**Background**

Builders of light robot arms, gimbals and scanners buy joints singly from dealers and bolt them to parts of their own. They need a hollow-shaft servo actuator: one unit with motor, angle sensing and drive electronics, and an open middle for the arm's cables. Our firm makes small motors in short runs.

**Goals**

- Hold 0.5 kg at 100 mm from a level axis continuously, and give 1.2 N·m for a few seconds from standstill.
- Reach at least 530 rpm unloaded on 24 V DC, turning endlessly either way.
- Have no play at the output, and let the user move the arm by hand when the power is off.
- Know its absolute angle at switch-on, to within 0.5 degree under the continuous load.
- Leave a passage at least 18 mm across, with nothing to chafe a cable.
- Allow the drive electronics to be replaced without a new angle calibration.

**Constraints**

- No more than 66 mm in diameter, 40 mm high and 320 g.
- Output: four M4 screws on a 33 mm circle, and a recess 23.5 mm across and 2 mm deep for the arm's centring boss.
- Mounting: four M3 screws on a 53 mm circle, at 45 degrees to the plug side. The face must lie flat on the host.
- Users choose their own screws. One that is too long must not reach anything inside.
- Power by XT30 plug; CAN by three-pole JST ZH plug. Both enter from the side, and the unit's own connectors stay within its outline.
- Any attitude, with up to 50 N along the axis either way.
- Dry indoor use on a metal host whose mounting face may reach 60 °C.
- 1,500 units a year. Dedicated metal-forming tools are acceptable only for pieces used in tens of thousands a year. Our lathes hold ISO grade 6, not finer.

# The design

**What the arm asks of the shaft**

The payload needs 0.5 x 9.81 x 0.1 = 0.49 N·m, so I rate the joint at 0.5 N·m continuous and 1.2 N·m peak. With the axis upright, the same arm tips the shaft with 0.49 N·m. Up to 50 N may pull or push along the axis as well.

My first choice is whether to gear. An 18 mm passage, the tube round it and the gear's own wall make a sun gear about 25 mm across. Inside 66 mm the ring gear can be about 60, so one planetary stage gives only 1 + 60/25 = 3.4:1. For that I would pay with height and with tooth play, which the brief forbids. I drive the output directly, and the arm then also moves by hand.

The second choice is which side of the gap turns. Torque grows with the square of the gap's radius. With the rotor inside, the slots, yoke and housing take about 11 mm of radius, which leaves 22 mm even at the full 66. With the rotor outside, I get 26.7 mm in a 60 mm body. The inner rotor would give (22/26.7)², about two thirds of the torque for the same length. So the outer drum turns and carries the arm. The 60 mm also suits the mounting circle: 53, plus a 3 mm screw, plus 2 mm of metal on each side.

**Torque round an open bore**

I take 24 teeth and 28 magnets, one coil to a tooth. The common multiple is 168, so the cogging comes in 168 small steps a turn. The core is 53.3 mm across, the gap 0.35 mm, and the magnets are N45SH arcs, 5 wide, 13 high and nominally 1.5 thick. Behind them stands a steel ring with a 1.5 mm wall. Half of a magnet's flux passes through it: about 1 T x 2.5 / 1.5 = 1.7 T, near saturation, so I go no thinner.

Each coil has 48 turns of 0.315 mm wire, with eight coils in series to a phase. That is 384 turns of about 34.5 mm, or 13.2 m and 2.9 ohm cold. I estimate the flux linkage at 17.3 mWb, to be confirmed on the first motor. From it follow:

- Torque: 1.5 x 14 x 0.0173 = 0.36 N·m for each ampere of amplitude, so 1.4 A at rated torque.
- Speed: 24/√3 = 13.9 V, and 13.9/(14 x 0.0173) = 57 rad/s, or 545 rpm, just above the 530 asked.
- Heat: 1.5 x 1.38² x 3.7 ohm warm, or about 10.5 W.
- Peak: about 3.4 A with some saturation. At 100 °C the winding has 3.81 ohm, and 13.86/3.81 = 3.6 A can still flow.

The heat has one good way out: from the core into an aluminium tube, across the floor of the base and into the host. The tube has about 212 mm² at the bearing seats. Over 10 mm it loses 10.5 x 0.010/(167 x 0.000212) = 3 K, and the 2 mm floor adds about 2 K. Steel would conduct roughly a third as well and weigh nearly three times as much. Base and output cap are therefore 6061-T6.

**Holding the rotor still**

Two 25 x 32 x 4 bearings sit inside the tube, their centres 10 mm apart. The tipping moment puts 0.49/0.010 = 49 N on each, which is light for this size. Their outer rings are pressed against a shoulder between them. The upper inner ring is a light press on the shaft. The lower one has to slide while the preload is set, so its journal is 24.98 mm. A ring nut flattens a wave washer, then backs off a fifth of a turn, 0.1 mm. I estimate 37 N of preload.

A 50 N pull would overcome that spring and lift the rotor by the same 0.1 mm. So the lower ring slides on wet retaining compound, which cures under the preload. The bond covers about π x 25 x 2.5 = 196 mm²; at 5 N/mm² it holds 1 kN. It also makes up for a journal that our lathes can't cut to a finer grade.

**Sharing the rear with the plugs**

The open bore rules out a sensor on the axis. A magnetised ring, 27 x 33 x 3.5, rides on the nut, and a sensor reads it from the side. I could put the sensor on the driver board, but then every new board would need a calibration. It gets a small read head of its own, set on two dowels, and is to keep its error table and the motor's electrical zero there.

The power plug's tails reach in to 12.7 mm from the axis and pass under the magnet ring. Their sleeves reach a height of 9.15 mm and the ring starts at 9.9, which leaves 0.75 mm. The tails also settle the bore. If its 22 mm ran right through, with the same liner and clearance, the board's opening would cut 0.3 mm into a pin hole. So only the shaft has 22 mm, and a standing collar on the rear cover narrows the passage to 19. The cables touch nothing that carries current.

A collar that ended below the shaft would leave a gap where a turning edge could rub the cables. This one reaches 3 mm into the shaft. It has 0.4 mm of air round it, since the cover's screw holes let it sit up to 0.2 mm off centre. Its inner end is rounded to 0.8 mm and its rear mouth to 1.2. At the output a 0.2 mm chamfer would still be an edge to a bent cable, so the bore is rounded to 0.6 mm there; the recess's floor, 0.75 mm wide, allows little more.

The winding's stray field could bend the reading by more than a degree at peak current, by my estimate. A soft steel shield lies under the coils, with a collar that touches the bare yoke and leads the flux back.

The driver board lies in the base's pocket with its six transistors underneath. A silicone pad, squeezed from 2 to 1.5 mm, takes their heat to the cover. Three phase leads and two thermistor leads drop through a slot in the floor to a latching plug rated at 4.5 A. A 25 mm flat cable joins board and read head. No wire crosses the joint.

**Making 1,500 a year**

The laminations come to 34 x 1,500 = 51,000 a year, enough for a progressive die. At 530 rpm the field alternates at 530/60 x 14 = 124 Hz, so 0.35 mm sheet is thin enough. Base, cap, nut and cover are turned and milled from bar. The bearing seats would need machining even on a casting, and no casting tool pays here. Ring and shield are turned from tube. The two circuit boards are made in panels, and the pad is cut on a simple steel-rule die. Bearings, magnets, washer, connectors and screws are bought.

The wound stator is bonded on the tube, on top of the shield. Ring and magnets go on the cap, and this drum is lowered on a guide, since the magnets pull hard. The lower bearing, washer and nut follow from below, then the magnet ring once the bond has cured, the read head, the driver and the cover. For service, four cover screws, two internal connections and three board screws free the driver.

**What the targets get**

- Continuous load: 0.5 N·m against 0.49 by calculation; to be tested on a 60 °C host, once the winding's temperature there is worked out.
- Peak 1.2 N·m: to be tested. The current margin is only 3.6 A against 3.4, and it holds near standstill. The copper alone would warm by about 6 K a second, and from 100 °C the thermistor lowers the current, so the time left to a warm winding must be worked out.
- Speed: 545 rpm by calculation, before friction, against 530; to be tested. If speed or peak falls short, the coils need fewer turns of thicker wire.
- Endless turning, movable by hand: met, with no gears and no wire across the joint. Slight cogging remains.
- No play: met as assembled, by the preload. To be tested hot, since the cured bond no longer lets the washer follow the parts as they grow.
- Angle: to be tested. I expect up to 0.26 degree of magnetic lag either way, which no table removes, and under 0.1 from the winding at rated load.
- Passage: met for size, 19 mm at the narrowest. Chafing: to be tested with cables in it. Both ends of the bore and the collar's inner end are rounded, and the arm's boss covers the recess's rim. The 0.4 mm left round the collar opens along the bore, not across it, and is too narrow for a 0.8 mm lead.
- Size: met, 60 x 35.5 mm against 66 x 40. Mass: estimated at 260 g against 320, to be weighed.
- Output and mounting patterns, flat face, plugs: met, with four M4 on 33 mm round a 23.5 x 2 mm recess, and four M3 on 53 mm at 45 degrees to the plugs. The cover lies 0.2 mm behind the mounting face, and the plugs end 28.2 mm from the axis, inside the 30 mm outline.
- Long screws: met. All eight user holes are blind, 5.2 mm deep in the 6 mm hub and 7 mm in the 13.5 mm base, though the M4 threads are only 4.1 mm deep.
- Axial 50 N, any attitude: met both ways by calculation. A pull goes through the bond, good for 1 kN, and a push through the shaft's shoulder.
- New electronics without calibration: not shown yet. The error table and the motor's electrical zero are to stay behind in the read head, but its sensor and memory aren't in the model yet and must be chosen.
- Volume and tooling: met. Only the laminations need a metal-forming die, and no turned fit is finer than grade 6.

Four weak spots stay open. There is no brake, so a hanging load drops when the power fails; the user's instructions must begin with that warning, and say to prop the arm before switching off and to keep hands from under it. There is no brake resistor, so the firmware burns returned energy in the winding, with field current that it adds above 26 V; this must be proved with a driven output before release. The plug window is open to dust. And the bonded lower bearing makes the motor itself hard to repair. I have to ask some arm builders whether the arm needs a brake of its own, the window a dust seal, and whether a worn motor may be exchanged whole; no answer is in.

design.py (build123d, millimetres) builds the pieces and their assembly, and ends with product, the parts list, where each made piece names the folder of its shop programs. Its other words: bodies: what moves as one, the first standing still; joins: how the copies of a body hold; joints: a tree, each at 0 in the pose drawn; flexible: thin and springy; cables: drawn only; order: each copy with the way it comes from, and how far; show: about six seconds of the product at work; in_place: wound, tied or threaded where it sits; yearly: how many are made in a year; spec: the ratings, loads, sizes and flows of such a product; drives: what moves each axis; tools: tool points with their payload; tolerances: datums, sizes and fits that matter, by piece.

FILE: design.py
"""Hollow-shaft direct-drive servo actuator: an outer-rotor motor with encoder and driver in its base.

Heights named _Z are measured from the mounting face; the connector window faces -y.
"""

import math
from functools import cache

from build123d import *


# Outside
BODY_D = 60
HEIGHT = 35.5
BASE_H = 13.5
RUN_GAP = 0.5
RIM_H = 2
EDGE = 0.3  # outer edges and lead-ins
GAP_EDGE = 0.5  # both sides of the running gap
SEAM_EDGE = 0.2
HOLE_EDGE = 0.15  # mouths of tapped holes
WINDOW_W, WINDOW_H, WINDOW_R = 23.5, 11, 2  # passes the mating XT30U-F, 5.2 high
WINDOW_BACK, WINDOW_CORNER = 23, 3

# Output face
BORE_D = 22
PILOT_D, PILOT_DEPTH = 23.5, 2
OUTPUT_PCD, OUTPUT_HOLES, OUTPUT_THREAD = 33, 4, 4
OUTPUT_PITCH, OUTPUT_TAPPED, OUTPUT_DRILLED = 0.7, 4.1, 5.2  # M4 x 4 deep, blind and flat-bottomed
OUTPUT_ANGLE = -5.5
BORE_R = 0.6  # rounds the bore's edge in the recess, whose floor is 0.75 wide
REAR_BORE = 19  # in the rear cover's collar, narrower to pass the power pins

# Bearings 6705-ZZ and their seats; their C3 clearance takes up the fits from 5 to 85 C
BEARING_BORE, BEARING_D, BEARING_W = 25, 32, 4
INNER_RING_D, OUTER_RING_BORE = 27.2, 30
LOWER_BEARING_Z, UPPER_BEARING_Z = 15, 25
SEAT_D = BEARING_D - 0.02  # N6, still tight at 70 C
UPPER_JOURNAL_D, UPPER_JOURNAL_BAND = BEARING_BORE + 0.01, (-0.008, 0.006)  # a light press, 0.002 to 0.022 tight
JOURNAL_D = BEARING_BORE - 0.02  # f6: the lower ring slides to its preload on retaining compound, which then cures and fixes it
BOND_GROOVE_D, BOND_GROOVE_Z = 24.7, LOWER_BEARING_Z + BEARING_W / 2  # holds the compound under that ring
SEAT_SHOULDER_D, SHAFT_SHOULDER_D = 30.6, 27

# Stator, 24 slots
SLOTS = 24
CORE_D, CORE_BORE = 53.3, 36
SHEET, SHEETS = 0.35, 34
STACK_H, STACK_Z = SHEET * SHEETS, 17
TOOTH_W, TOOTH_ROOT, TOOTH_NECK = 2.4, 20, 25.7
SLOT_MOUTH, SLOT_LIP, SLOT_R = 1.6, 26.05, 0.3
KEY_D, KEY_AT, KEY_ANGLE, KEY_PLAY = 3, 18.7, 90, 0.1  # a round-nosed key in the bore
INSULATION, INSULATION_D = 0.15, (39.5, 52.6)
TOOTH_PITCH = 360 / SLOTS
# Flyer-wound in layers of 15, 14, 13 and 6 turns, the short ones at the slot's wide end; bare copper fills 39 % of the lined slot
TURNS, WIRE_D = 48, 0.315  # IEC 60317 grade 1, 0.35 over the enamel
WINDING_LANE = 0.8  # stays free between two finished coils, down to the slot's root
COIL_FROM, COIL_TO, COIL_END = 20.3, 25.5, 1.4
COIL_W = [(2 * u * math.sin(math.pi / SLOTS) - WINDING_LANE) / math.cos(math.pi / SLOTS) for u in (COIL_FROM, COIL_TO)]
TOOTH_ANGLES = [(k + 0.5) * TOOTH_PITCH for k in range(SLOTS)]
COIL_Z = STACK_Z - INSULATION - COIL_END

# Rotor, 28 poles
POLES, AIR_GAP = 28, 0.35
MAGNET_W, MAGNET_H, MAGNET_Z = 5, 13, 16.8
RING_BORE, RING_PRESS = 57, 0.05  # H6/r6
MAGNET_T = (RING_BORE - CORE_D) / 2 - AIR_GAP
GLUE_PLAY = 0.05  # on the diameter of the stator's and the magnets' seats
RING_Z = BASE_H + RUN_GAP
RING_H = HEIGHT - RIM_H - RING_Z
CAP_PLATE, HUB_H, HUB_D, SKIRT_BORE = 2.5, 6, 39.4, 54.6
SKIRT_H = HEIGHT - UPPER_BEARING_Z - BEARING_W
COMB_W, COMB_DEPTH = MAGNET_W + 0.1, HEIGHT - MAGNET_Z - MAGNET_H

# Ring nut and wave washer
NUT_THREAD, NUT_PITCH, THREAD_EDGE = 25, 0.5, 0.4
SHAFT_END_Z = 9.9
SHAFT_L = HEIGHT - SHAFT_END_Z
SHAFT_THREAD_L, RELIEF_W, SHAFT_RELIEF_D = 2.4, 1, 24.2
WASHER_BORE, WASHER_D, WASHER_T, WASHER_WAVES, WASHER_FREE = 25.2, 27.6, 0.5, 3, 1.2
# The nut is run up until the washer is flat, backed off a fifth of a turn and locked: 37 N of preload, whatever the bearings' widths.
# The lower inner ring's bond cures under this preload. From then on the bearings locate the rotor both ways: a pull of 50 N lifts it 0.002.
WASHER_GAP = WASHER_T + NUT_PITCH / 5
NUT_D, NUT_H = 33, LOWER_BEARING_Z - WASHER_GAP - SHAFT_END_Z
NUT_THREAD_L = 2.7  # above it a plain bore centres the nut on the lower journal
NUT_SLOTS, NUT_SLOT_D, NUT_SLOT_AT = 4, 3, 16.7  # for a tubular pin spanner

# Encoder ring
ENCODER_BORE, ENCODER_D, ENCODER_H, ENCODER_Z = 27, 33, 3.5, SHAFT_END_Z
ENCODER_PLAY = 0.08  # the seat stays dry, and the nut grows into this play by 0.05 at 100 C
ENCODER_STOP_D, ENCODER_GLUE = 28.6, 0.2  # outside the stop, a bed of silicone glue holds the ring's upper face
NUT_SHOULDER = ENCODER_Z + ENCODER_H - SHAFT_END_Z

# Inside of the base
POCKET_D, POCKET_H, POCKET_R = 56, 12, 2.2
FLOOR_D, FLOOR_Z = 56, 14
TUBE_D, TUBE_Z = CORE_BORE - GLUE_PLAY, 29
STEP_D, STEP_Z, STEP_FLAT = 37.5, 16.5, 18.2  # at the tube's foot: it centres the stator shield, and its flat on +y clocks it
NUT_ROOM_D = NUT_D + 1
MOUNT_PCD, MOUNT_ANGLES, MOUNT_BOSS_D = 53, (45, 135, 225, 315), 6
COVER_PCD, COVER_ANGLES = 48, (30, 150, 210, 330)
POSTS = ((49.6, 90), (41, 225), (49.6, 300))  # for the driver board: circle and angle
BOSS_D = 5
M3_HOLE = (3, 0.5, 5.5, 7)  # thread, pitch, tapped depth, drilled depth
M2_HOLE = (2, 0.4, 4.5, 5.7)
M2_THROUGH = (2, 0.4, 5.9, 6.6)
SCREW_L = 5
LEAD_SLOT, LEAD_SLOT_X = (4, 18), -22  # in the floor; the motor plug passes through it

# Stator shield: soft steel between the coil ends and the angle sensor. The stack stands on its collar, with no paint
# or glue between, so that the winding's stray flux goes back into the yoke
SHIELD_D, SHIELD_T, SHIELD_H, SHIELD_PLAY = 53, 0.5, STACK_Z - FLOOR_Z, 0.1
SHIELD_BORE, SHIELD_COLLAR_D = STEP_D + SHIELD_PLAY, 39.2
SHIELD_FLAT, SHIELD_FLAT_H = STEP_FLAT + SHIELD_PLAY / 2, 2
SHIELD_NOTCH_X, SHIELD_NOTCH_W = -19.8, 19  # stands back from the floor's slot, so that no lead touches its edge

# Rear cover and thermal pad
COVER_T, COVER_FLAT = 1.5, 26.5
COVER_Z, COVER_PLAY, COVER_R = 0.2, 0.25, 1.1
COLLAR_D, COLLAR_LAP, COLLAR_R, MOUTH_R = 21.2, 3, 0.8, 1.2  # a standing liner for the user's cables, which reaches into the shaft
COLLAR_H = SHAFT_END_Z + COLLAR_LAP - COVER_Z
COVER_HOLE, COVER_HEAD, HEAD_SUNK = 2.4, 4.5, 0.1  # for ISO 10642 M2
COVER_SINK = COVER_HEAD + 2 * HEAD_SUNK
PAD_SIZE, PAD_T, PAD_R = (27, 5), 2, 1

# Driver board
BOARD_Z, BOARD_T, BOARD_FLAT, BOARD_FLAT_W, BOARD_TAB_W = 4, 1.6, 26.5, 19, 23.2
BOARD_PLAY, BOARD_BORE, BOARD_HOLE = 0.4, 22.8, 2.2
BOARD_LEAD_FLAT, BOARD_NOTCH, NOTCH_R = 20.6, (21.5, 6.4), 1  # ways past its edge for the motor leads and the flat cable
BOARD_TOP = BOARD_Z + BOARD_T
TAIL = BOARD_T + 0.8  # soldered pins, clipped
FET_SIZE, FET_H, FET_PITCH, FET_Y, FETS = 3.3, 0.8, 4.3, 16.3, 6
FET_PLACES = [((k - (FETS - 1) / 2) * FET_PITCH, FET_Y) for k in range(FETS)]

# Power plug, Amass XT30PW-M
POWER_X, POWER_SIZE, POWER_WALL, POWER_PITCH = -4.4, (10.2, 9, 5), 0.55, 5
POWER_TAIL_Y, POWER_LEG_Y, POWER_LEG_PITCH = 13.1, 3.1, 11  # behind its mouth
POWER_HOLE, POWER_LEG_HOLE = 1.9, 1
POWER_PIN_D, POWER_PIN_BEND, PIN_SLEEVE_D = 1.6, 1.5, 2.1  # the tails are sleeved, since they pass under the encoder ring

# Signal socket, JST S3B-ZR
SIGNAL_X, SIGNAL_SIZE, SIGNAL_PITCH, SIGNAL_TAIL_Y, SIGNAL_HOLE = 6.1, (6, 6, 3.7), 1.5, 4.7, 0.7
SIGNAL_PINS = [k * SIGNAL_PITCH for k in (-1, 0, 1)]

# Motor plug and header, Molex Pico-Lock 2.0, under the board on -x
MOTOR_X, MOTOR_PITCH, MOTOR_POLES = -15.85, 2, 6
MOTOR_PINS = [((MOTOR_POLES - 1) / 2 - k) * MOTOR_PITCH for k in range(MOTOR_POLES)]  # y of U, V, empty, two for the thermistor, W
HEADER_W, HEADER_H, HEADER_BACK, HEADER_MOUTH, HEADER_ARMS = 15.9, 2, 3.4, 2.2, 4.2  # the last three from its middle
HEADER_ROOM, HEADER_BAY = (11.8, 3.8, 1.4), 12.4
PLUG_REAR, PLUG_PLAY, PLUG_BARB, PLUG_BARB_AT = 5.2, 0.1, (0.5, 0.7, 0.8), 3.6
PLUG_KEY, PLUG_KEY_X = 0.8, 4
PHASE_LEAD_D, NTC_LEAD_D, LEAD_BEND, LEAD_BOW_X, SPLICE_Y = 1.1, 0.8, 3.4, -26.7, 7.8
NTC_SIZE, NTC_AT, NTC_ANGLE = (1.6, 2, 0.6), 22.2, 187.5

# Read head, dowelled and screwed to two pads of the base on +x
HEAD_TOP, HEAD_T, HEAD_W, HEAD_R, HEAD_PLAY = 9, 0.8, 17.6, 1, 0.6
SENSOR_X, SENSOR_EDGE = 18.5, 2.45  # the sensor's middle, from the axis and from the head's inner edge
HEAD_PCD, HEAD_ANGLES = 41, (-15, 15)
DOWEL_PCD, DOWEL_D, DOWEL_L, DOWEL_HOLE = 49.2, 2.5, 4, 2.55
DOWEL_SEAT_D, DOWEL_DEPTH = DOWEL_D - 0.02, DOWEL_L - HEAD_T  # reamed blind; the m6 pin is 0.012 to 0.028 tight and stops on the seat's end
DOWEL_DRILL_D, DOWEL_DRILLED = 2.3, DOWEL_DEPTH + 0.6  # flat-bottomed, and closed toward the winding

# Flat cable, 6 x 0.5 and 25 long, between two Hirose FH34SRJ sockets that open toward +y
FLAT_X, FLAT_W, FLAT_T, FLAT_BEND_Y = 24, 3.5, 0.2, 6.25
SOCKET_SIZE, SOCKET_DEPTH, SOCKET_SLOT = (5, 3.8, 1), 2, 0.35
SOCKET_PLACES = [(FLAT_X, -2.8, BOARD_Z), (FLAT_X, 0.9, HEAD_TOP - HEAD_T)]  # their mouths, under the driver and under the head

UP = (Align.CENTER, Align.CENTER, Align.MIN)
DOWN = (Align.CENTER, Align.CENTER, Align.MAX)
BEHIND = (Align.CENTER, Align.MIN, Align.MIN)
FROM_BELOW = Rot(180, 0, 0)
HANGING = Rot(0, 180, 0)


def polar(r, angle):
    return r * math.cos(math.radians(angle)), r * math.sin(math.radians(angle))


def on_circle(d, angles):
    return [polar(d / 2, a) for a in angles]


MOUNT_HOLES = on_circle(MOUNT_PCD, MOUNT_ANGLES)
COVER_HOLES = on_circle(COVER_PCD, COVER_ANGLES)
BOARD_HOLES = [polar(pcd / 2, a) for pcd, a in POSTS]
HEAD_HOLES = on_circle(HEAD_PCD, HEAD_ANGLES)
DOWEL_HOLES = on_circle(DOWEL_PCD, HEAD_ANGLES)
MOUNT_BOSSES = tuple((MOUNT_PCD, a, MOUNT_BOSS_D) for a in MOUNT_ANGLES)
COVER_BOSSES = tuple((COVER_PCD, a, BOSS_D) for a in COVER_ANGLES)
BOARD_POSTS = tuple((pcd, a, BOSS_D) for pcd, a in POSTS)
HEAD_PADS = tuple((HEAD_PCD, a, BOSS_D) for a in HEAD_ANGLES)
# The pocket's four steps: from, to, and the bosses that stand in it.
POCKET_STEPS = [
    (0, COVER_Z + COVER_T, MOUNT_BOSSES),
    (COVER_Z + COVER_T, BOARD_TOP, MOUNT_BOSSES + COVER_BOSSES),
    (BOARD_TOP, HEAD_TOP, MOUNT_BOSSES + COVER_BOSSES + BOARD_POSTS),
    (HEAD_TOP, POCKET_H, MOUNT_BOSSES + COVER_BOSSES + BOARD_POSTS + HEAD_PADS),
]
# Tapped holes: places, the face that they start from, and their sizes. Those of the read head run through the floor.
TAPPED_HOLES = [(places, face, hole) for places, (face, _, _), hole in zip(
    (MOUNT_HOLES, COVER_HOLES, BOARD_HOLES, HEAD_HOLES), POCKET_STEPS, (M3_HOLE, M2_HOLE, M2_HOLE, M2_THROUGH))]


def half_section(*corners):
    """The sketch of a turned piece, from corners (diameter, z) or (diameter, z, chamfer)."""
    with BuildSketch() as sketch:
        Polygon(*[(c[0] / 2, c[1]) for c in corners], align=None)
        for d, z, size in (c for c in corners if len(c) == 3):
            chamfer(sketch.vertices().sort_by_distance((d / 2, z, 0))[0], size)
    return Plane.XZ * sketch.sketch


@cache
def pocket_outline(bosses, play=0, corner=POCKET_R):
    """The base's pocket round these bosses, less a play."""
    with BuildSketch() as sketch:
        Circle(POCKET_D / 2)
        for pcd, angle, d in bosses:
            with Locations(Rot(0, 0, angle)):
                SlotCenterPoint((BODY_D / 2, 0), (pcd / 2, 0), d, mode=Mode.SUBTRACT)
        offset(amount=-corner)
        offset(amount=corner - play)
    return sketch.sketch


def make_base():
    with BuildPart() as base:
        revolve(half_section(
            (NUT_ROOM_D, 0), (BODY_D, 0, EDGE), (BODY_D, BASE_H, GAP_EDGE), (FLOOR_D, BASE_H), (FLOOR_D, FLOOR_Z, SEAM_EDGE),
            (STEP_D, FLOOR_Z), (STEP_D, STEP_Z, EDGE), (TUBE_D, STEP_Z),
            (TUBE_D, TUBE_Z, EDGE), (SEAT_D, TUBE_Z, EDGE), (SEAT_D, UPPER_BEARING_Z), (SEAT_SHOULDER_D, UPPER_BEARING_Z),
            (SEAT_SHOULDER_D, LOWER_BEARING_Z + BEARING_W), (SEAT_D, LOWER_BEARING_Z + BEARING_W),
            (SEAT_D, LOWER_BEARING_Z, EDGE), (NUT_ROOM_D, LOWER_BEARING_Z)), Axis.Z)
        for _, top, bosses in POCKET_STEPS:
            extrude(pocket_outline(bosses), top, dir=(0, 0, 1), mode=Mode.SUBTRACT)
        chamfer(base.faces().sort_by(Axis.Z)[0].inner_wires()[0].edges(), EDGE)  # lead-in for board and cover
        with BuildPart(mode=Mode.SUBTRACT) as window:
            with BuildSketch(), Locations((0, -WINDOW_BACK)):
                RectangleRounded(WINDOW_W, BODY_D / 4, WINDOW_CORNER, align=(Align.CENTER, Align.MAX))
            extrude(amount=WINDOW_H)
            fillet(window.edges().group_by(Axis.Z)[-1], WINDOW_R)
        with BuildSketch(Plane.XY.offset(POCKET_H)), Locations((LEAD_SLOT_X, 0)):
            SlotOverall(LEAD_SLOT[1], LEAD_SLOT[0], rotation=90)
        extrude(amount=FLOOR_Z - POCKET_H, mode=Mode.SUBTRACT)
        chamfer(base.edges(Select.LAST).filter_by(Plane.XY), EDGE)
        with Locations((*polar(KEY_AT, KEY_ANGLE), STEP_Z)):
            Cylinder(KEY_D / 2, TUBE_Z - STEP_Z, align=UP, mode=Mode.SUBTRACT)
        with Locations((0, STEP_FLAT, FLOOR_Z)):
            Box(STEP_D, STEP_D, STEP_Z - FLOOR_Z, align=BEHIND, mode=Mode.SUBTRACT)
        for places, face, (thread, pitch, tapped, drilled) in TAPPED_HOLES:
            with Locations([Pos(x, y, face) * FROM_BELOW for x, y in places]):
                CounterSinkHole(thread / 2, thread / 2 + HOLE_EDGE, tapped, counter_sink_angle=90)
                Cylinder((thread - pitch) / 2, drilled, align=DOWN, mode=Mode.SUBTRACT)
        with Locations([Pos(x, y, HEAD_TOP) * FROM_BELOW for x, y in DOWEL_HOLES]):
            CounterSinkHole(DOWEL_SEAT_D / 2, DOWEL_SEAT_D / 2 + HOLE_EDGE, DOWEL_DEPTH, counter_sink_angle=90)
            Cylinder(DOWEL_DRILL_D / 2, DOWEL_DRILLED, align=DOWN, mode=Mode.SUBTRACT)
    return base.part


def make_stator_shield():
    """A flange under the coil ends and a collar up to the yoke; z = 0 lies on the base's floor."""
    with BuildPart() as shield:
        Cylinder(SHIELD_D / 2, SHIELD_T, align=UP)
        Cylinder(SHIELD_COLLAR_D / 2, SHIELD_H, align=UP)
        Hole(SHIELD_BORE / 2)
        with BuildSketch():
            Circle((SHIELD_BORE + SHIELD_COLLAR_D) / 4)
            with Locations((0, SHIELD_FLAT)):
                Rectangle(SHIELD_D, SHIELD_D, align=(Align.CENTER, Align.MIN), mode=Mode.INTERSECT)
        extrude(amount=SHIELD_FLAT_H)
        chamfer(shield.faces().sort_by(Axis.Z)[0].inner_wires()[0].edges(), EDGE)
        with BuildSketch(), Locations((SHIELD_NOTCH_X, 0)):
            RectangleRounded(SHIELD_D, SHIELD_NOTCH_W, POCKET_R, align=(Align.MAX, Align.CENTER))
        extrude(amount=SHIELD_T, mode=Mode.SUBTRACT)
    return shield.part


def make_output_cap():
    """Output face, hub and hollow shaft in one; z = 0 is the output face."""
    relief = -SHAFT_L + SHAFT_THREAD_L
    spigot_d = RING_BORE + RING_PRESS
    with BuildPart() as cap:
        revolve(half_section(
            (PILOT_D, 0, SEAM_EDGE), (BODY_D, 0, EDGE), (BODY_D, -RIM_H, SEAM_EDGE), (spigot_d, -RIM_H), (spigot_d, -SKIRT_H, EDGE),
            (SKIRT_BORE, -SKIRT_H), (SKIRT_BORE, -CAP_PLATE), (HUB_D, -CAP_PLATE), (HUB_D, -HUB_H),
            (SHAFT_SHOULDER_D, -HUB_H), (SHAFT_SHOULDER_D, -SKIRT_H),
            (UPPER_JOURNAL_D, -SKIRT_H), (UPPER_JOURNAL_D, -SKIRT_H - BEARING_W), (JOURNAL_D, -SKIRT_H - BEARING_W - EDGE),
            (JOURNAL_D, relief + RELIEF_W), (SHAFT_RELIEF_D, relief + RELIEF_W), (SHAFT_RELIEF_D, relief),
            (NUT_THREAD, relief), (NUT_THREAD, -SHAFT_L, THREAD_EDGE), (BORE_D, -SHAFT_L, EDGE),
            (BORE_D, -PILOT_DEPTH), (PILOT_D, -PILOT_DEPTH)), Axis.Z)
        fillet(cap.edges().filter_by(GeomType.CIRCLE).sort_by_distance((0, 0, -PILOT_DEPTH))[0], BORE_R)
        with BuildSketch(Plane.XY.offset(BOND_GROOVE_Z - HEIGHT)):
            Circle(SHAFT_SHOULDER_D / 2)
            Circle(BOND_GROOVE_D / 2, mode=Mode.SUBTRACT)
        extrude(amount=RELIEF_W / 2, both=True, mode=Mode.SUBTRACT)
        # The skirt's edge is a comb that spaces the magnets
        with BuildSketch(Plane.XY.offset(-SKIRT_H)), PolarLocations(RING_BORE / 2 - 1, POLES):
            Rectangle(4, COMB_W)
        extrude(amount=SKIRT_H - COMB_DEPTH, mode=Mode.SUBTRACT)
        with PolarLocations(OUTPUT_PCD / 2, OUTPUT_HOLES):
            CounterSinkHole(OUTPUT_THREAD / 2, OUTPUT_THREAD / 2 + HOLE_EDGE, OUTPUT_TAPPED, counter_sink_angle=90)
            Cylinder((OUTPUT_THREAD - OUTPUT_PITCH) / 2, OUTPUT_DRILLED, align=DOWN, mode=Mode.SUBTRACT)
    return cap.part


def make_rotor_ring():
    with BuildPart() as ring:
        revolve(half_section((RING_BORE, 0, EDGE), (BODY_D, 0, GAP_EDGE), (BODY_D, RING_H, SEAM_EDGE), (RING_BORE, RING_H, EDGE)), Axis.Z)
    return ring.part


def make_magnet():
    """An arc segment, north and south inward by turns; the origin is the middle of its lower, outer edge."""
    outer = (RING_BORE - GLUE_PLAY) / 2
    with BuildPart() as magnet:
        with BuildSketch():
            with Locations((-outer, 0)):
                Circle(outer)
                Circle(CORE_D / 2 + AIR_GAP, mode=Mode.SUBTRACT)
            Rectangle(2 * MAGNET_W, MAGNET_W, mode=Mode.INTERSECT)
        extrude(amount=MAGNET_H)
    return magnet.part


def slot_corners():
    """The stator slot that lies on +x: (x, y, corner radius), out through its mouth."""
    flank = [Vector(u, TOOTH_W / 2).rotate(Axis.Z, -TOOTH_PITCH / 2) for u in (TOOTH_ROOT, TOOTH_NECK)]
    side = [(p.X, p.Y, SLOT_R) for p in flank] + [(SLOT_LIP, -SLOT_MOUTH / 2, SLOT_R), (CORE_D / 2 + 0.5, -SLOT_MOUTH / 2, SLOT_R)]
    return side + [(x, -y, r) for x, y, r in reversed(side)]


@cache
def slot_pattern(lining=0):
    with BuildSketch() as slot:
        Polygon(*[c[:2] for c in slot_corners()], align=None)
        fillet(slot.vertices(), SLOT_R)
        if lining:
            offset(amount=-lining)
    with BuildSketch() as slots, PolarLocations(0, SLOTS):
        add(slot.sketch)
    return slots.sketch


@cache
def lamination_outline():
    with BuildSketch() as sketch:
        Circle(CORE_D / 2)
        add(slot_pattern(), mode=Mode.SUBTRACT)
        with BuildSketch(mode=Mode.SUBTRACT):
            Circle(CORE_BORE / 2)
            with Locations(polar(KEY_AT, KEY_ANGLE)):
                Circle((KEY_D - KEY_PLAY) / 2, mode=Mode.SUBTRACT)
    return sketch.sketch


def make_lamination():
    with BuildPart() as lamination:
        extrude(lamination_outline(), SHEET, dir=(0, 0, 1))
    return lamination.part


def make_slot_insulation():
    """Epoxy fused on the slots and on both faces of the stack; bore and pole faces stay bare."""
    with BuildPart() as coat:
        with BuildSketch(Plane.XY.offset(-INSULATION)):
            Circle(INSULATION_D[1] / 2)
            Circle(INSULATION_D[0] / 2, mode=Mode.SUBTRACT)
            add(slot_pattern(INSULATION), mode=Mode.SUBTRACT)
        extrude(amount=STACK_H + 2 * INSULATION)
        extrude(lamination_outline(), STACK_H, dir=(0, 0, 1), mode=Mode.SUBTRACT)
    return coat.part


def make_coil():
    """The turns round one tooth, which lies along x; the origin is the middle of the coil's inner end."""
    window_w, window_h, length = TOOTH_W + 2 * INSULATION, STACK_H + 2 * INSULATION, COIL_TO - COIL_FROM
    with BuildPart() as coil:
        for x, width in zip((0, length), COIL_W):
            with BuildSketch(Plane.YZ.offset(x)):
                RectangleRounded(width, window_h + 2 * COIL_END, COIL_END)
        loft()
        with BuildSketch(Plane.YZ):
            Rectangle(window_w, window_h)
        extrude(amount=length, mode=Mode.SUBTRACT)
    return coil.part


def make_thermistor():
    with BuildPart() as ntc:
        Box(*NTC_SIZE, align=DOWN)
    return ntc.part


def make_bearing_inner():
    with BuildPart() as ring:
        revolve(half_section((BEARING_BORE, 0, 0.25), (INNER_RING_D, 0), (INNER_RING_D, BEARING_W), (BEARING_BORE, BEARING_W, 0.25)), Axis.Z)
    return ring.part


def make_bearing_outer():
    """The outer ring with its balls and both shields."""
    shield_bore, sunk = INNER_RING_D + 0.1, 0.3
    with BuildPart() as ring:
        revolve(half_section(
            (shield_bore, sunk), (OUTER_RING_BORE, sunk), (OUTER_RING_BORE, 0), (BEARING_D, 0, 0.25), (BEARING_D, BEARING_W, 0.25),
            (OUTER_RING_BORE, BEARING_W), (OUTER_RING_BORE, BEARING_W - sunk), (shield_bore, BEARING_W - sunk)), Axis.Z)
    return ring.part


def make_wave_washer():
    """Drawn at its free height, so that it stands into the nut and the bearing that squeeze it."""
    rise = WASHER_FREE - WASHER_T
    with BuildLine() as rims:
        for d in (WASHER_BORE, WASHER_D):
            Spline([(*polar(d / 2, a), rise / 2 * (1 - math.cos(math.radians(WASHER_WAVES * a)))) for a in range(0, 360, 10)], periodic=True)
    with BuildPart() as washer:
        extrude(Face.make_surface_from_curves(*rims.edges()), WASHER_T, dir=(0, 0, 1))
    return washer.part


def make_ring_nut():
    """Sets the bearings' preload and carries the encoder ring; z = 0 is its lower face."""
    seat_d, flange = ENCODER_BORE - ENCODER_PLAY, NUT_SHOULDER + ENCODER_GLUE
    with BuildPart() as nut:
        revolve(half_section(
            (NUT_THREAD, 0), (seat_d, 0, EDGE), (seat_d, NUT_SHOULDER), (ENCODER_STOP_D, NUT_SHOULDER), (ENCODER_STOP_D, flange),
            (NUT_D, flange, SEAM_EDGE), (NUT_D, NUT_H, SEAM_EDGE), (BEARING_BORE, NUT_H, SEAM_EDGE)), Axis.Z)
        with Locations((0, 0, flange)), PolarLocations(NUT_SLOT_AT, NUT_SLOTS):
            Cylinder(NUT_SLOT_D / 2, NUT_H - flange, align=UP, mode=Mode.SUBTRACT)
    return nut.part


def make_encoder_ring():
    with BuildPart() as ring:
        revolve(half_section((ENCODER_BORE, 0), (ENCODER_D, 0, 0.1), (ENCODER_D, ENCODER_H, 0.1), (ENCODER_BORE, ENCODER_H, EDGE)), Axis.Z)
    return ring.part


@cache
def cover_outline():
    """Fills the pocket's mouth; a tongue in the window clocks it."""
    with BuildSketch() as sketch:
        add(pocket_outline(MOUNT_BOSSES, COVER_PLAY))
        Rectangle(WINDOW_W - 2 * COVER_PLAY, COVER_FLAT, align=(Align.CENTER, Align.MAX))
        with Locations((0, -COVER_FLAT)):
            Rectangle(BODY_D, BODY_D, align=(Align.CENTER, Align.MAX), mode=Mode.SUBTRACT)
        fillet(sketch.vertices().group_by(Axis.Y)[1], COVER_R)  # the tongue's roots
    return sketch.sketch


def make_rear_cover():
    with BuildPart() as cover:
        extrude(cover_outline(), COVER_T, dir=(0, 0, 1))
        Cylinder(COLLAR_D / 2, COLLAR_H, align=UP)
        chamfer(cover.edges().sort_by(Axis.Z)[-1], SEAM_EDGE)
        Hole(REAR_BORE / 2)
        rear_mouth, inner_mouth = cover.edges(Select.LAST).filter_by(GeomType.CIRCLE).sort_by(Axis.Z)
        fillet(inner_mouth, COLLAR_R)
        fillet(rear_mouth, MOUTH_R)
        with Locations([Pos(x, y) * FROM_BELOW for x, y in COVER_HOLES]):
            CounterSinkHole(COVER_HOLE / 2, COVER_SINK / 2, counter_sink_angle=90)
    return cover.part


def make_thermal_pad():
    with BuildPart() as pad:
        with BuildSketch():
            RectangleRounded(*PAD_SIZE, PAD_R)
        extrude(amount=PAD_T)
    return pad.part


@cache
def board_outline():
    """Follows the pocket, with a flat tab under the connectors."""
    with BuildSketch() as sketch:
        add(pocket_outline(MOUNT_BOSSES + COVER_BOSSES, BOARD_PLAY))
        with Locations((0, -BOARD_FLAT)):
            Rectangle(BODY_D, BODY_D, align=(Align.CENTER, Align.MAX), mode=Mode.SUBTRACT)
        half, back = BOARD_FLAT_W / 2, BOARD_TAB_W / 2
        rim = math.sqrt((POCKET_D / 2 - BOARD_PLAY) ** 2 - back ** 2)
        Polygon((-half, -BOARD_FLAT), (half, -BOARD_FLAT), (back, -rim), (-back, -rim), align=None)
        with Locations((-BOARD_LEAD_FLAT, 0)):
            Rectangle(BODY_D, COVER_PCD / 2, align=(Align.MAX, Align.CENTER), mode=Mode.SUBTRACT)
        with Locations(BOARD_NOTCH):
            RectangleRounded(BODY_D, BODY_D, NOTCH_R, align=(Align.MIN, Align.MIN), mode=Mode.SUBTRACT)
    return sketch.sketch


def make_driver_board():
    pin_holes = [
        (POWER_HOLE, [(POWER_X + s * POWER_PITCH / 2, POWER_TAIL_Y - BOARD_FLAT) for s in (-1, 1)]),
        (POWER_LEG_HOLE, [(POWER_X + s * POWER_LEG_PITCH / 2, POWER_LEG_Y - BOARD_FLAT) for s in (-1, 1)]),
        (SIGNAL_HOLE, [(SIGNAL_X + x, SIGNAL_TAIL_Y - BOARD_FLAT) for x in SIGNAL_PINS]),
    ]
    with BuildPart() as board:
        extrude(board_outline(), BOARD_T, dir=(0, 0, 1))
        Hole(BOARD_BORE / 2)
        for d, places in [(BOARD_HOLE, BOARD_HOLES), *pin_holes]:
            with Locations(places):
                Hole(d / 2)
    return board.part


@cache
def head_outline():
    """Lies below the encoder ring, so that no edge of it can rub; the origin is on the motor's axis."""
    with BuildSketch() as sketch:
        Circle(POCKET_D / 2 - HEAD_PLAY)
        with Locations((SENSOR_X - SENSOR_EDGE, 0)):
            Rectangle(BODY_D, HEAD_W, align=(Align.MIN, Align.CENTER), mode=Mode.INTERSECT)
        fillet([v for v in sketch.vertices() if abs(v.Y) > HEAD_R], HEAD_R)
    return sketch.sketch


def make_read_head():
    with BuildPart() as board:
        extrude(head_outline(), HEAD_T, dir=(0, 0, 1))
        for d, places in ((BOARD_HOLE, HEAD_HOLES), (DOWEL_HOLE, DOWEL_HOLES)):
            with Locations(places):
                Hole(d / 2)
    return board.part


def make_head_dowel():
    with BuildPart() as dowel:
        Cylinder(DOWEL_D / 2, DOWEL_L, align=UP)
        chamfer(dowel.edges().filter_by(GeomType.CIRCLE), DOWEL_D / 10)
    return dowel.part


def make_encoder_socket():
    """Takes the flat cable; the origin is under the middle of its mouth."""
    with BuildPart() as socket:
        Box(*SOCKET_SIZE, align=(Align.CENTER, Align.MAX, Align.MIN))
        with Locations((0, 0, SOCKET_SIZE[2] / 2)):
            Box(FLAT_W + 0.1, SOCKET_DEPTH, SOCKET_SLOT, align=(Align.CENTER, Align.MAX, Align.CENTER), mode=Mode.SUBTRACT)
    return socket.part


def make_transistor():
    with BuildPart() as fet:
        Box(FET_SIZE, FET_SIZE, FET_H, align=DOWN)
    return fet.part


def make_power_plug():
    """XT30 shroud, keyed on the minus side; the origin is under the middle of its mouth."""
    width, length, height = POWER_SIZE
    with BuildPart() as plug:
        Box(width, length, height, align=BEHIND)
        with BuildSketch(), Locations((0, POWER_LEG_Y)):
            SlotCenterToCenter(POWER_LEG_PITCH + 0.3, 2)
        extrude(amount=height)
        with BuildSketch(Plane.XZ) as mouth:
            with Locations((0, height / 2)):
                Rectangle(width - 2 * POWER_WALL, height - 2 * POWER_WALL)
            chamfer(mouth.vertices().group_by(Axis.X)[0], 1)
        extrude(amount=-6.5, mode=Mode.SUBTRACT)
        with BuildSketch(Plane.XZ), Locations((0, height / 2)), GridLocations(POWER_PITCH, 0, 2, 1):
            Circle(POWER_PIN_D / 2)
        extrude(amount=-length, mode=Mode.SUBTRACT)
        with Locations((0, POWER_LEG_Y)), GridLocations(POWER_LEG_PITCH, 0, 2, 1):
            Cylinder(0.4, TAIL, align=DOWN)
    return plug.part


def make_power_pin():
    """A split pin with its tail bent down into the board."""
    z, tip = POWER_SIZE[2] / 2, 0.5
    with BuildPart() as pin:
        with BuildLine(Plane.YZ):
            FilletPolyline((tip, z), (POWER_TAIL_Y, z), (POWER_TAIL_Y, -TAIL), radius=POWER_PIN_BEND)
        with BuildSketch(Plane.XZ.offset(-tip)), Locations((0, z)):
            Circle(POWER_PIN_D / 2)
        sweep()
        fillet(pin.edges().sort_by(Axis.Y)[0], 0.5)
        with Locations((0, tip, z)):
            Box(0.25, 7, 2, mode=Mode.SUBTRACT)
            Box(2, 7, 0.25, mode=Mode.SUBTRACT)
    return pin.part


def make_pin_sleeve():
    """Covers a power pin's tail from the shroud down to the board."""
    z, back = POWER_SIZE[2] / 2, POWER_SIZE[1]
    with BuildPart() as sleeve:
        with BuildLine(Plane.YZ):
            FilletPolyline((back, z), (POWER_TAIL_Y, z), (POWER_TAIL_Y, 0.2), radius=POWER_PIN_BEND)
        with BuildSketch(Plane.XZ.offset(-back)), Locations((0, z)):
            Circle(PIN_SLEEVE_D / 2)
            Circle(POWER_PIN_D / 2, mode=Mode.SUBTRACT)
        sweep()
    return sleeve.part


def make_signal_socket():
    """Side-entry ZH shroud on two runners; the origin is under the middle of its mouth."""
    width, length, height = SIGNAL_SIZE
    wall, arch_w, arch, floor, pin_z = 0.7, 3.8, 1.5, 1.9, 2.5
    with BuildPart() as socket:
        Box(width, length, height, align=BEHIND)
        Box(arch_w, length - 2, arch, align=BEHIND, mode=Mode.SUBTRACT)
        Box(arch_w, 0.5, floor, align=BEHIND, mode=Mode.SUBTRACT)  # the floor begins behind the mouth
        with Locations((0, 0, floor)):
            Box(width - 2 * wall, 3.5, height - floor - 0.4, align=BEHIND, mode=Mode.SUBTRACT)
        with Locations((0, 0, 0.6)), GridLocations(width - 2 * wall - 0.3, 0, 2, 1):  # keyways
            Box(0.3, 3.5, floor, align=BEHIND, mode=Mode.SUBTRACT)
        with BuildSketch(Plane.XZ.offset(-0.8)), Locations([(x, pin_z) for x in SIGNAL_PINS]):
            Circle(0.25)
        extrude(amount=-3)
        with Locations([(x, SIGNAL_TAIL_Y) for x in SIGNAL_PINS]):
            Cylinder(0.25, TAIL, align=DOWN)
    return socket.part


def make_motor_header():
    """Open toward -y, between two arms that catch the plug's barbs; the origin is under the middle of its footprint."""
    level = (Align.CENTER, Align.MIN, Align.CENTER)
    with BuildPart() as header:
        with Locations((0, -HEADER_ARMS)):
            Box(HEADER_W, HEADER_ARMS + HEADER_BACK, HEADER_H, align=BEHIND)
            Box(HEADER_BAY, HEADER_ARMS - HEADER_MOUTH, HEADER_H, align=BEHIND, mode=Mode.SUBTRACT)
        with Locations((0, -PLUG_BARB_AT - PLUG_PLAY, HEADER_H / 2)):
            Box(HEADER_BAY + 2 * PLUG_BARB[0], *(v + 2 * PLUG_PLAY for v in PLUG_BARB[1:]), align=level, mode=Mode.SUBTRACT)
        with Locations((0, -HEADER_MOUTH, HEADER_H / 2)):
            Box(*HEADER_ROOM, align=level, mode=Mode.SUBTRACT)
            with Locations((PLUG_KEY_X, 0)):
                Box(PLUG_KEY, *HEADER_ROOM[1:], align=level)
    return header.part


def make_motor_plug():
    """Keyed by a slot and latched by two barbs; its origin is the header's."""
    level, half = (Align.CENTER, Align.MIN, Align.CENTER), HEADER_BAY / 2 - PLUG_PLAY
    width, length, height = (v - 2 * PLUG_PLAY for v in HEADER_ROOM)
    out, ramp, thick = PLUG_BARB
    with BuildPart() as plug:
        with Locations((0, -HEADER_MOUTH, HEADER_H / 2)):
            Box(width, length, height, align=level)
            chamfer(plug.edges().group_by(Axis.Y)[-1], EDGE)
            with Locations((PLUG_KEY_X, 0)):
                Box(PLUG_KEY + 2 * PLUG_PLAY, length, height, align=level, mode=Mode.SUBTRACT)
        with Locations((0, -PLUG_REAR, HEADER_H / 2)):
            Box(2 * half, PLUG_REAR - HEADER_MOUTH, HEADER_H - 2 * PLUG_PLAY, align=level)
        with BuildSketch(Plane.XY.offset(HEADER_H / 2)), Locations((0, -PLUG_BARB_AT)):
            Polygon((-half - out, 0), (half + out, 0), (half, ramp), (-half, ramp), align=None)
        extrude(amount=thick / 2, both=True)
    return plug.part


def make_board_screw():
    with BuildPart() as screw:
        Cylinder(2, 1.6, align=UP)
        fillet(screw.edges().sort_by(Axis.Z)[-1], 0.9)
        Cylinder(1, SCREW_L, align=DOWN)
        with Locations((0, 0, 1.6)):
            Box(2, 0.5, 1, align=DOWN, mode=Mode.SUBTRACT)
            Box(0.5, 2, 1, align=DOWN, mode=Mode.SUBTRACT)
    return screw.part


def make_cover_screw():
    with BuildPart() as screw:
        revolve(half_section((0, 0), (4.48, 0), (2, -1.24), (2, -SCREW_L, 0.2), (0, -SCREW_L)), Axis.Z)
        with BuildSketch():
            RegularPolygon(0.65, 6, major_radius=False)
        extrude(amount=-0.9, mode=Mode.SUBTRACT)
    return screw.part

if __name__ == "__main__":
    lamination, coil, magnet, transistor = make_lamination(), make_coil(), make_magnet(), make_transistor()
    inner, outer = make_bearing_inner(), make_bearing_outer()
    power_pin, pin_sleeve, socket, dowel = make_power_pin(), make_pin_sleeve(), make_encoder_socket(), make_head_dowel()
    board_screw, cover_screw = make_board_screw(), make_cover_screw()
    rotor = Rot(0, 0, OUTPUT_ANGLE)
    motor_connector = Pos(MOTOR_X, 0, BOARD_Z) * Rot(0, 0, -90) * HANGING
    power_pins = [Pos(POWER_X + s * POWER_PITCH / 2, -BOARD_FLAT, BOARD_TOP) for s in (-1, 1)]
    assembly = Compound(children=[
        Location() * make_base(),  # Base-1
        Pos(0, 0, FLOOR_Z) * make_stator_shield(),  # Stator shield-1
        *[Pos(0, 0, STACK_Z + k * SHEET) * lamination for k in range(SHEETS)],  # Lamination
        Pos(0, 0, STACK_Z) * make_slot_insulation(),  # Slot insulation-1
        *[Rot(0, 0, a) * Pos(COIL_FROM, 0, STACK_Z + STACK_H / 2) * coil for a in TOOTH_ANGLES],  # Coil
        Rot(0, 0, NTC_ANGLE) * Pos(NTC_AT, 0, COIL_Z) * make_thermistor(),  # Thermistor-1
        motor_connector * make_motor_plug(),  # Motor plug-1
        *[Pos(0, 0, z) * outer for z in (LOWER_BEARING_Z, UPPER_BEARING_Z)],  # Bearing outer ring
        *[Pos(0, 0, z) * inner for z in (LOWER_BEARING_Z, UPPER_BEARING_Z)],  # Bearing inner ring
        rotor * Pos(0, 0, HEIGHT) * make_output_cap(),  # Output cap-1
        rotor * Pos(0, 0, RING_Z) * make_rotor_ring(),  # Rotor ring-1
        *[rotor * Rot(0, 0, k * 360 / POLES) * Pos((RING_BORE - GLUE_PLAY) / 2, 0, MAGNET_Z) * magnet for k in range(POLES)],  # Magnet
        rotor * Pos(0, 0, LOWER_BEARING_Z - (WASHER_GAP + WASHER_FREE) / 2) * make_wave_washer(),  # Wave washer-1
        rotor * Pos(0, 0, SHAFT_END_Z) * make_ring_nut(),  # Ring nut-1
        rotor * Pos(0, 0, ENCODER_Z) * make_encoder_ring(),  # Encoder ring-1
        Pos(0, 0, BOARD_Z) * make_driver_board(),  # Driver board-1
        *[Pos(x, y, BOARD_Z) * transistor for x, y in FET_PLACES],  # Transistor
        Pos(POWER_X, -BOARD_FLAT, BOARD_TOP) * make_power_plug(),  # Power plug-1
        *[place * power_pin for place in power_pins],  # Power pin
        *[place * pin_sleeve for place in power_pins],  # Pin sleeve
        Pos(SIGNAL_X, -BOARD_FLAT, BOARD_TOP) * make_signal_socket(),  # Signal socket-1
        motor_connector * make_motor_header(),  # Motor header-1
        *[Pos(place) * HANGING * socket for place in SOCKET_PLACES],  # Encoder socket
        Pos(0, 0, HEAD_TOP - HEAD_T) * make_read_head(),  # Read head-1
        *[Pos(x, y, HEAD_TOP - HEAD_T) * dowel for x, y in DOWEL_HOLES],  # Head dowel
        *[Pos(x, y, HEAD_TOP - HEAD_T) * FROM_BELOW * board_screw for x, y in HEAD_HOLES],  # Head screw
        *[Pos(x, y, BOARD_Z) * FROM_BELOW * board_screw for x, y in BOARD_HOLES],  # Board screw
        Pos(0, FET_Y, COVER_Z + COVER_T) * make_thermal_pad(),  # Thermal pad-1
        Pos(0, 0, COVER_Z) * make_rear_cover(),  # Rear cover-1
        *[Pos(x, y, COVER_Z + HEAD_SUNK) * FROM_BELOW * cover_screw for x, y in COVER_HOLES],  # Cover screw
    ])


def copies(name, count):
    return [f"{name}-{k + 1}" for k in range(count)]


def lead(d, finish, pin_y, end):
    """A stranded lead from the motor plug to the stator. Its slack lies in a bow round the board's edge."""
    up, z = Vector(0, 0, 1), BOARD_Z - HEADER_H / 2
    bow = Vector(LEAD_BOW_X, pin_y, z + LEAD_BEND)
    across = Vector(end[0], end[1], bow.Z) - bow
    lean = math.acos(1 - across.length / (2 * LEAD_BEND))
    half_way = across / 2 + up * LEAD_BEND * math.sin(lean)
    return {"d": d, "finish": finish, "through": [["base", tuple(at), tuple(way)] for at, way in (
        ((MOTOR_X - PLUG_REAR, pin_y, z), (-1, 0, 0)), ((LEAD_BOW_X + LEAD_BEND, pin_y, z), (-1, 0, 0)), (bow, up),
        (bow + half_way, across.normalized() * math.sin(lean) + up * math.cos(lean)), (bow + half_way * 2, up), (end, up))]}


def link(r, start, end):
    """The winding's wire, laid close under the coils from the one at one angle round to the one at another."""
    way, ramp, dip = math.copysign(1, end - start), 4, 0.35  # it takes ramp degrees to sink by its own diameter
    steps = math.ceil(abs(end - start) / 20)
    angles = [start + way * ramp + (end - start - 2 * way * ramp) * k / steps for k in range(steps + 1)]
    return {"d": WIRE_D, "finish": "copper", "through": [
        ["base", (*polar(r, start), COIL_Z), (*polar(way, start + 90), -dip)],
        *[["base", (*polar(r, a), COIL_Z - WIRE_D), (*polar(way, a + 90), 0)] for a in angles],
        ["base", (*polar(r, end), COIL_Z), (*polar(way, end + 90), dip)]]}


def flat_cable():
    """Out of the driver's socket, half a turn up through the board's notch, and back into the read head's."""
    (x, low_y, low), (_, high_y, high) = [(x, y - SOCKET_DEPTH, z - SOCKET_SIZE[2] / 2) for x, y, z in SOCKET_PLACES]
    return {"d": FLAT_T, "finish": "white plastic", "through": [
        ["base", (x, low_y, low), (0, 1, 0)], ["base", (x, FLAT_BEND_Y, low), (0, 1, 0)],
        ["base", (x, FLAT_BEND_Y + (high - low) / 2, (low + high) / 2), (0, 0, 1)],
        ["base", (x, FLAT_BEND_Y, high), (0, -1, 0)], ["base", (x, high_y, high), (0, -1, 0)]]}


# Each phase is four pairs of coils, a quarter turn apart: first coil, way round, and the radius of its links.
# Along W the coils are wound + - - + + - - +; U and V start the other way round.
PHASES = [(157.5, -1, 24.6), (172.5, 1, 24.2), (202.5, 1, 20.9)]
CHAINS = [[first + way * (90 * pair + TOOTH_PITCH * k) for pair in range(4) for k in (0, 1)] for first, way, _ in PHASES]
STAR, STAR_AT = sorted(chain[-1] % 360 for chain in CHAINS), 20.5
# The phase leads are crimped first, then spliced to the winding's tails and tied down on its first coils, over the floor's slot.
SPLICES = [(LEAD_SLOT_X, y, COIL_Z) for y in (SPLICE_Y, MOTOR_PINS[1], -SPLICE_Y)]

LAMINATIONS, COILS, MAGNETS = copies("Lamination", SHEETS), copies("Coil", SLOTS), copies("Magnet", POLES)
TRANSISTORS, POWER_PINS = copies("Transistor", FETS), copies("Power pin", 2)
PIN_SLEEVES, DOWELS = copies("Pin sleeve", len(POWER_PINS)), copies("Head dowel", len(DOWEL_HOLES))
SOCKETS = ["Signal socket-1", "Motor header-1", "Encoder socket-1"]
BEARING = "ball bearing 6705-ZZ P5 C3, 25 x 32 x 4"
XT30 = "DC power inlet plug Amass XT30PW-M, 15 A"
ABOVE, BELOW = (0, 0, 1), (0, 0, -1)

product = {
    "name": "Hollow-shaft direct-drive servo actuator, 60 mm",
    "yearly": 1500,
    "pieces": {
        "Base": {"folder": "base", "material": "aluminium 6061-T6", "finish": "black anodised"},
        "Output cap": {"folder": "output_cap", "material": "aluminium 6061-T6", "finish": "black anodised",
                       "threads": [{"male": True, "d": NUT_THREAD, "pitch": NUT_PITCH, "from": (0, 0, -SHAFT_L), "to": (0, 0, SHAFT_THREAD_L - SHAFT_L)}]},
        "Rotor ring": {"folder": "rotor_ring", "material": "structural steel S355", "finish": "black paint"},  # cold-drawn E355+C tube
        "Ring nut": {"folder": "ring_nut", "material": "aluminium 6061-T6", "finish": "black anodised",
                     "threads": [{"male": False, "d": NUT_THREAD, "pitch": NUT_PITCH, "from": (0, 0, NUT_THREAD_L), "to": (0, 0, 0)}]},
        "Lamination": {"folder": "lamination", "material": "electrical steel M270-35A", "finish": "steel"},
        "Stator shield": {"folder": "stator_shield", "material": "mild steel S235", "finish": "black paint"},  # annealed E235+A tube
        "Rear cover": {"folder": "rear_cover", "material": "aluminium 6061-T6", "finish": "black anodised"},
        "Thermal pad": {"folder": "thermal_pad", "material": "silicone", "finish": "grey rubber"},  # soft, ceramic-filled and self-adhesive
        "Driver board": {"folder": "driver_board", "material": "FR4", "finish": "#8a877c plastic"},  # its bare edge; the mask is black
        "Read head": {"folder": "read_head", "material": "FR4", "finish": "green plastic"},
        "Magnet": {"bought": f"arc magnet NdFeB N45SH, {MAGNET_H} x {MAGNET_W} x {MAGNET_T:g}, nickel plated", "material": "neodymium", "finish": "nickel", "grams": 0.72},
        "Coil": {"bought": f"enamelled copper winding wire {WIRE_D} mm, class F, {TURNS} turns",
                 "material": "copper", "finish": "copper", "grams": 1.15},
        "Slot insulation": {"bought": "epoxy insulating resin powder, class F", "material": "epoxy", "finish": "#2f7d5b plastic", "grams": 1.6},
        "Thermistor": {"bought": "thermistor NTC 10k with leads", "finish": "black plastic", "grams": 0.01},
        "Bearing outer ring": {"bought": BEARING, "material": "bearing steel 100Cr6", "finish": "steel", "grams": 4.5},
        "Bearing inner ring": {"bought": BEARING, "material": "bearing steel 100Cr6", "finish": "steel", "grams": 2.5},
        "Wave washer": {"bought": f"wave spring washer {WASHER_BORE} x {WASHER_D} x {WASHER_T}, {WASHER_WAVES} waves, free height {WASHER_FREE}",
                        "material": "spring steel", "finish": "blackened steel", "flexible": True, "grams": 0.4},
        "Encoder ring": {"bought": f"encoder magnet ring {ENCODER_BORE} x {ENCODER_D} x {ENCODER_H}, sintered NdFeB N45SH, diametric, epoxy coated",
                         "material": "neodymium", "finish": "dark grey paint", "grams": 7.4},
        "Transistor": {"bought": "MOSFET CSD18543Q3A, 60 V 12 A", "finish": "black plastic", "grams": 0.03},
        "Power plug": {"bought": XT30, "material": "PA6", "finish": "#f0b000 plastic", "grams": 0.4},
        "Power pin": {"bought": XT30, "material": "brass", "finish": "gold", "grams": 0.3},
        "Signal socket": {"bought": "signal connector JST S3B-ZR, 3 poles", "material": "PA6", "finish": "#d8cec2 plastic", "grams": 0.15},
        "Pin sleeve": {"bought": "insulating sleeve, silicone, 1.6 x 0.25", "material": "silicone", "finish": "black rubber", "grams": 0.01},
        "Motor header": {"bought": "connector header Molex Pico-Lock 2.0 205338-0006, 6 poles, 4.5 A with AWG 22, 105 C",
                         "material": "PA6", "finish": "black plastic", "grams": 0.4},
        "Motor plug": {"bought": "connector plug Molex Pico-Lock 2.0 205341, 6 poles, 4.5 A with AWG 22, 105 C",
                       "material": "PA6", "finish": "black plastic", "grams": 0.3},
        "Encoder socket": {"bought": "flat cable connector Hirose FH34SRJ-6S-0.5SH, 6 poles, contacts on both sides",
                           "material": "PA6", "finish": "black plastic", "grams": 0.03},
        "Head dowel": {"bought": f"ISO2338 {DOWEL_D}x{DOWEL_L}", "finish": "stainless steel"},  # A2, like the screws: not magnetic
        "Head screw": {"bought": f"ISO7045 M2x{SCREW_L}", "finish": "stainless steel"},
        "Board screw": {"bought": f"ISO7045 M2x{SCREW_L}"},
        "Cover screw": {"bought": f"ISO10642 M2x{SCREW_L}", "finish": "blackened steel"},
    },
    "bodies": {
        "base": ["Base-1"],
        "rotor": ["Output cap-1", "Rotor ring-1", *MAGNETS, *copies("Bearing inner ring", 2), "Wave washer-1", "Ring nut-1", "Encoder ring-1"],
    },
    "joins": [
        *[[a, b, "glue"] for a, b in zip(LAMINATIONS, LAMINATIONS[1:])],  # baked bonding varnish
        *[[sheet, "Base-1", "glue"] for sheet in LAMINATIONS[:-1]],
        ["Stator shield-1", "Base-1", "glue"],  # on the floor and the step; the collar's end stays dry
        ["Slot insulation-1", LAMINATIONS[0], "glue"],  # fused on the whole stack
        *[[c, "Slot insulation-1", "glue"] for c in COILS],  # impregnating varnish
        ["Thermistor-1", COILS[TOOTH_ANGLES.index(NTC_ANGLE)], "glue"],
        ["Motor plug-1", "Motor header-1", "snap"],
        # With a heat-resistant retaining compound; the preload holds them against their shoulders
        *[[ring, "Base-1", "press"] for ring in copies("Bearing outer ring", 2)],
        ["Bearing inner ring-2", "Output cap-1", "press"],
        ["Bearing inner ring-1", "Output cap-1", "glue"],  # medium-strength retaining compound for 150 C, cured under the preload
        ["Rotor ring-1", "Output cap-1", "press"],
        *[[m, seat, "glue"] for m in MAGNETS for seat in ("Rotor ring-1", "Output cap-1")],  # the comb keys them to the cap
        ["Ring nut-1", "Output cap-1", "glue"],  # removable thread locker, as on the M2 screws
        ["Encoder ring-1", "Ring nut-1", "glue"],
        *[[part, "Driver board-1", "solder"] for part in TRANSISTORS + POWER_PINS + SOCKETS],
        ["Encoder socket-2", "Read head-1", "solder"],
        *[[dowel, "Base-1", "press"] for dowel in DOWELS],
        ["Thermal pad-1", "Rear cover-1", "glue"],
    ],
    "joints": [{"name": "output", "type": "hinge", "on": "base", "moves": "rotor", "at": (0, 0, HEIGHT), "axis": (0, 0, 1)}],
    # 0.36 N m for each ampere of phase amplitude, 2.9 ohm a phase cold; at 24 V, 530 rpm unloaded and 330 rpm warm at rated torque.
    # Rated: 1.4 A and 10.5 W of heat, bolted to metal that keeps the base under 70 C. The thermistor lowers the current from 100 C.
    # Peak: 3.4 A for a few seconds from standstill; 24 V still drives 3.6 A through the winding at 100 C.
    "drives": [{"joint": "output", "by": ["Coil-1", "Magnet-1"], "rated": 0.5, "peak": 1.2, "speed": 530 * 6, "brake": False}],
    "tools": [{"on": "Output cap-1", "at": (0, 0, HEIGHT), "payload_kg": 0.5}],
    # Rails: 24 V, 3.5 A peak, from the host's fused supply through the XT30 to the board's inner plane, the bridge and the gate driver;
    #        3.3 V, 0.1 A, from the board's step-down converter to controller, CAN transceiver and read head.
    # Motor: three half bridges, motor header and plug (4.5 A), three stranded AWG 22 leads, eight coils a phase, star point.
    # Braking: the winding is the brake resistor. When the rail passes 26 V the controller adds field current, which gives no torque,
    #        until the copper takes all that the load returns: 2.5 A for rated torque at 530 rpm. The clamp diode takes surges only.
    # Thermistor: two leads to the same plug and a controller input. Encoder: SPI and 3.3 V through the flat cable.
    # Commands: CAN through the signal socket. No brake, fan or stop button: the host stops it by command or cuts the 24 V.
    "cables": [
        *[lead(PHASE_LEAD_D, colour, MOTOR_PINS[pin], splice)
          for colour, pin, splice in zip(("red rubber", "yellow rubber", "blue rubber"), (0, 1, 5), SPLICES)],
        *[lead(NTC_LEAD_D, "white rubber", y, (*polar(NTC_AT, NTC_ANGLE + side), COIL_Z - NTC_SIZE[2])) for y, side in zip(MOTOR_PINS[3:5], (-1.2, 1.2))],
        flat_cable(),
        *[link(r, a, b) for (_, _, r), chain in zip(PHASES, CHAINS) for a, b in zip(chain, chain[1:])],
        *[link(STAR_AT, a, b) for a, b in zip(STAR, STAR[1:])],
    ],
    "order": [
        {"put": ["Base-1"]},
        {"put": DOWELS, "from": BELOW, "travel": 15},
        {"put": ["Bearing outer ring-2", "Bearing inner ring-2"], "from": ABOVE, "travel": 10},
        {"put": ["Stator shield-1"], "from": ABOVE, "travel": 20},
        {"group": "stator", "steps": [
            {"put": LAMINATIONS[:1]},
            *[{"put": [sheet], "from": ABOVE, "travel": 5} for sheet in LAMINATIONS[1:]],
            {"put": ["Slot insulation-1"], "in_place": "poured"},  # sprayed as a powder and fused
            {"put": COILS[::2], "in_place": "wound"},
            {"put": COILS[1::2], "in_place": "wound"},
            {"put": ["Thermistor-1"], "from": BELOW, "travel": 5}]},
        # The motor plug is fed through the floor's slot before the stator meets its tube, and then hangs out below the base.
        {"put": ["@stator"], "from": ABOVE, "travel": 20},
        {"group": "drum", "steps": [
            {"put": ["Output cap-1"]},
            {"put": ["Rotor ring-1"], "from": BELOW, "travel": 30},
            {"put": MAGNETS, "from": BELOW, "travel": 25}]},
        {"put": ["@drum"], "from": ABOVE, "travel": 30},  # on a guide whose sleeve backs the upper inner ring from below
        {"put": ["Bearing outer ring-1", "Bearing inner ring-1"], "from": BELOW, "travel": 25},  # with compound in the journal's groove
        {"group": "nut", "steps": [
            {"put": ["Ring nut-1"]},
            {"put": ["Wave washer-1"], "from": ABOVE, "travel": 5}]},
        {"put": ["@nut"], "from": BELOW, "travel": 20},  # set while the compound is still wet; it cures with the axis upright
        {"put": ["Encoder ring-1"], "from": BELOW, "travel": 20},  # once the bond has cured
        {"group": "head", "steps": [
            {"put": ["Read head-1"]},
            {"put": ["Encoder socket-2"], "from": BELOW, "travel": 5}]},
        {"put": ["@head"], "from": BELOW, "travel": 15},  # with the flat cable latched in
        {"put": copies("Head screw", len(HEAD_HOLES)), "from": BELOW, "travel": 15},
        {"group": "inlet", "steps": [
            {"put": ["Power plug-1", *POWER_PINS]},
            {"put": PIN_SLEEVES, "in_place": "threaded"}]},
        {"group": "driver", "steps": [
            {"put": ["Driver board-1"]},
            {"put": TRANSISTORS + SOCKETS[1:], "from": BELOW, "travel": 5},
            {"put": ["@inlet", "Signal socket-1"], "from": ABOVE, "travel": 10}]},
        {"put": ["@driver"], "from": BELOW, "travel": 20},  # leads and flat cable pass its edge
        {"put": copies("Board screw", len(BOARD_HOLES)), "from": BELOW, "travel": 15},
        {"put": ["Motor plug-1"], "path": [(-HEADER_ROOM[1], 0, 0), (0, 0, -6)]},  # in the open, like the flat cable's free end
        {"group": "cover", "steps": [
            {"put": ["Rear cover-1"]},
            {"put": ["Thermal pad-1"], "from": ABOVE, "travel": 5}]},
        {"put": ["@cover"], "from": BELOW, "travel": 15},
        {"put": copies("Cover screw", len(COVER_HOLES)), "from": BELOW, "travel": 10},
    ],
    "show": [
        {"move": {"output": 45}, "seconds": 0.8},
        {"move": {"output": 135}, "seconds": 0.8},
        {"move": {"output": -120}, "seconds": 1.4},
        {"move": {"output": 400}, "seconds": 2, "steady": True},
        {"move": {"output": 360}, "seconds": 1},
    ],
    # Bands on the sizes as drawn: they make the bearing seats 32 N6, and the rotor ring on its spigot 57 H6/r6
    "tolerances": {
        "Base": {"features": [{"at": (SEAT_D / 2, 0, z + BEARING_W / 2), "size": "JS6"} for z in (LOWER_BEARING_Z, UPPER_BEARING_Z)]},
        "Output cap": {"features": [{"at": (UPPER_JOURNAL_D / 2, 0, -SKIRT_H - BEARING_W / 2), "size": UPPER_JOURNAL_BAND},
                                    {"at": ((RING_BORE + RING_PRESS) / 2, 0, -(RIM_H + COMB_DEPTH) / 2), "size": "js6"}]},
        "Rotor ring": {"features": [{"at": (RING_BORE / 2, 0, RING_H / 2), "size": "H6"}]},
    },
    "spec": {
        "size": [BODY_D, BODY_D, HEIGHT],
        "grams": 260,
        "volts": 24,
        "mates": [["Output cap-1", f"PCD {OUTPUT_PCD}"], ["Base-1", f"PCD {MOUNT_PCD}"]],
        "loads": [{"joint": "output", "newton_metres": 1.2}],
    },
}
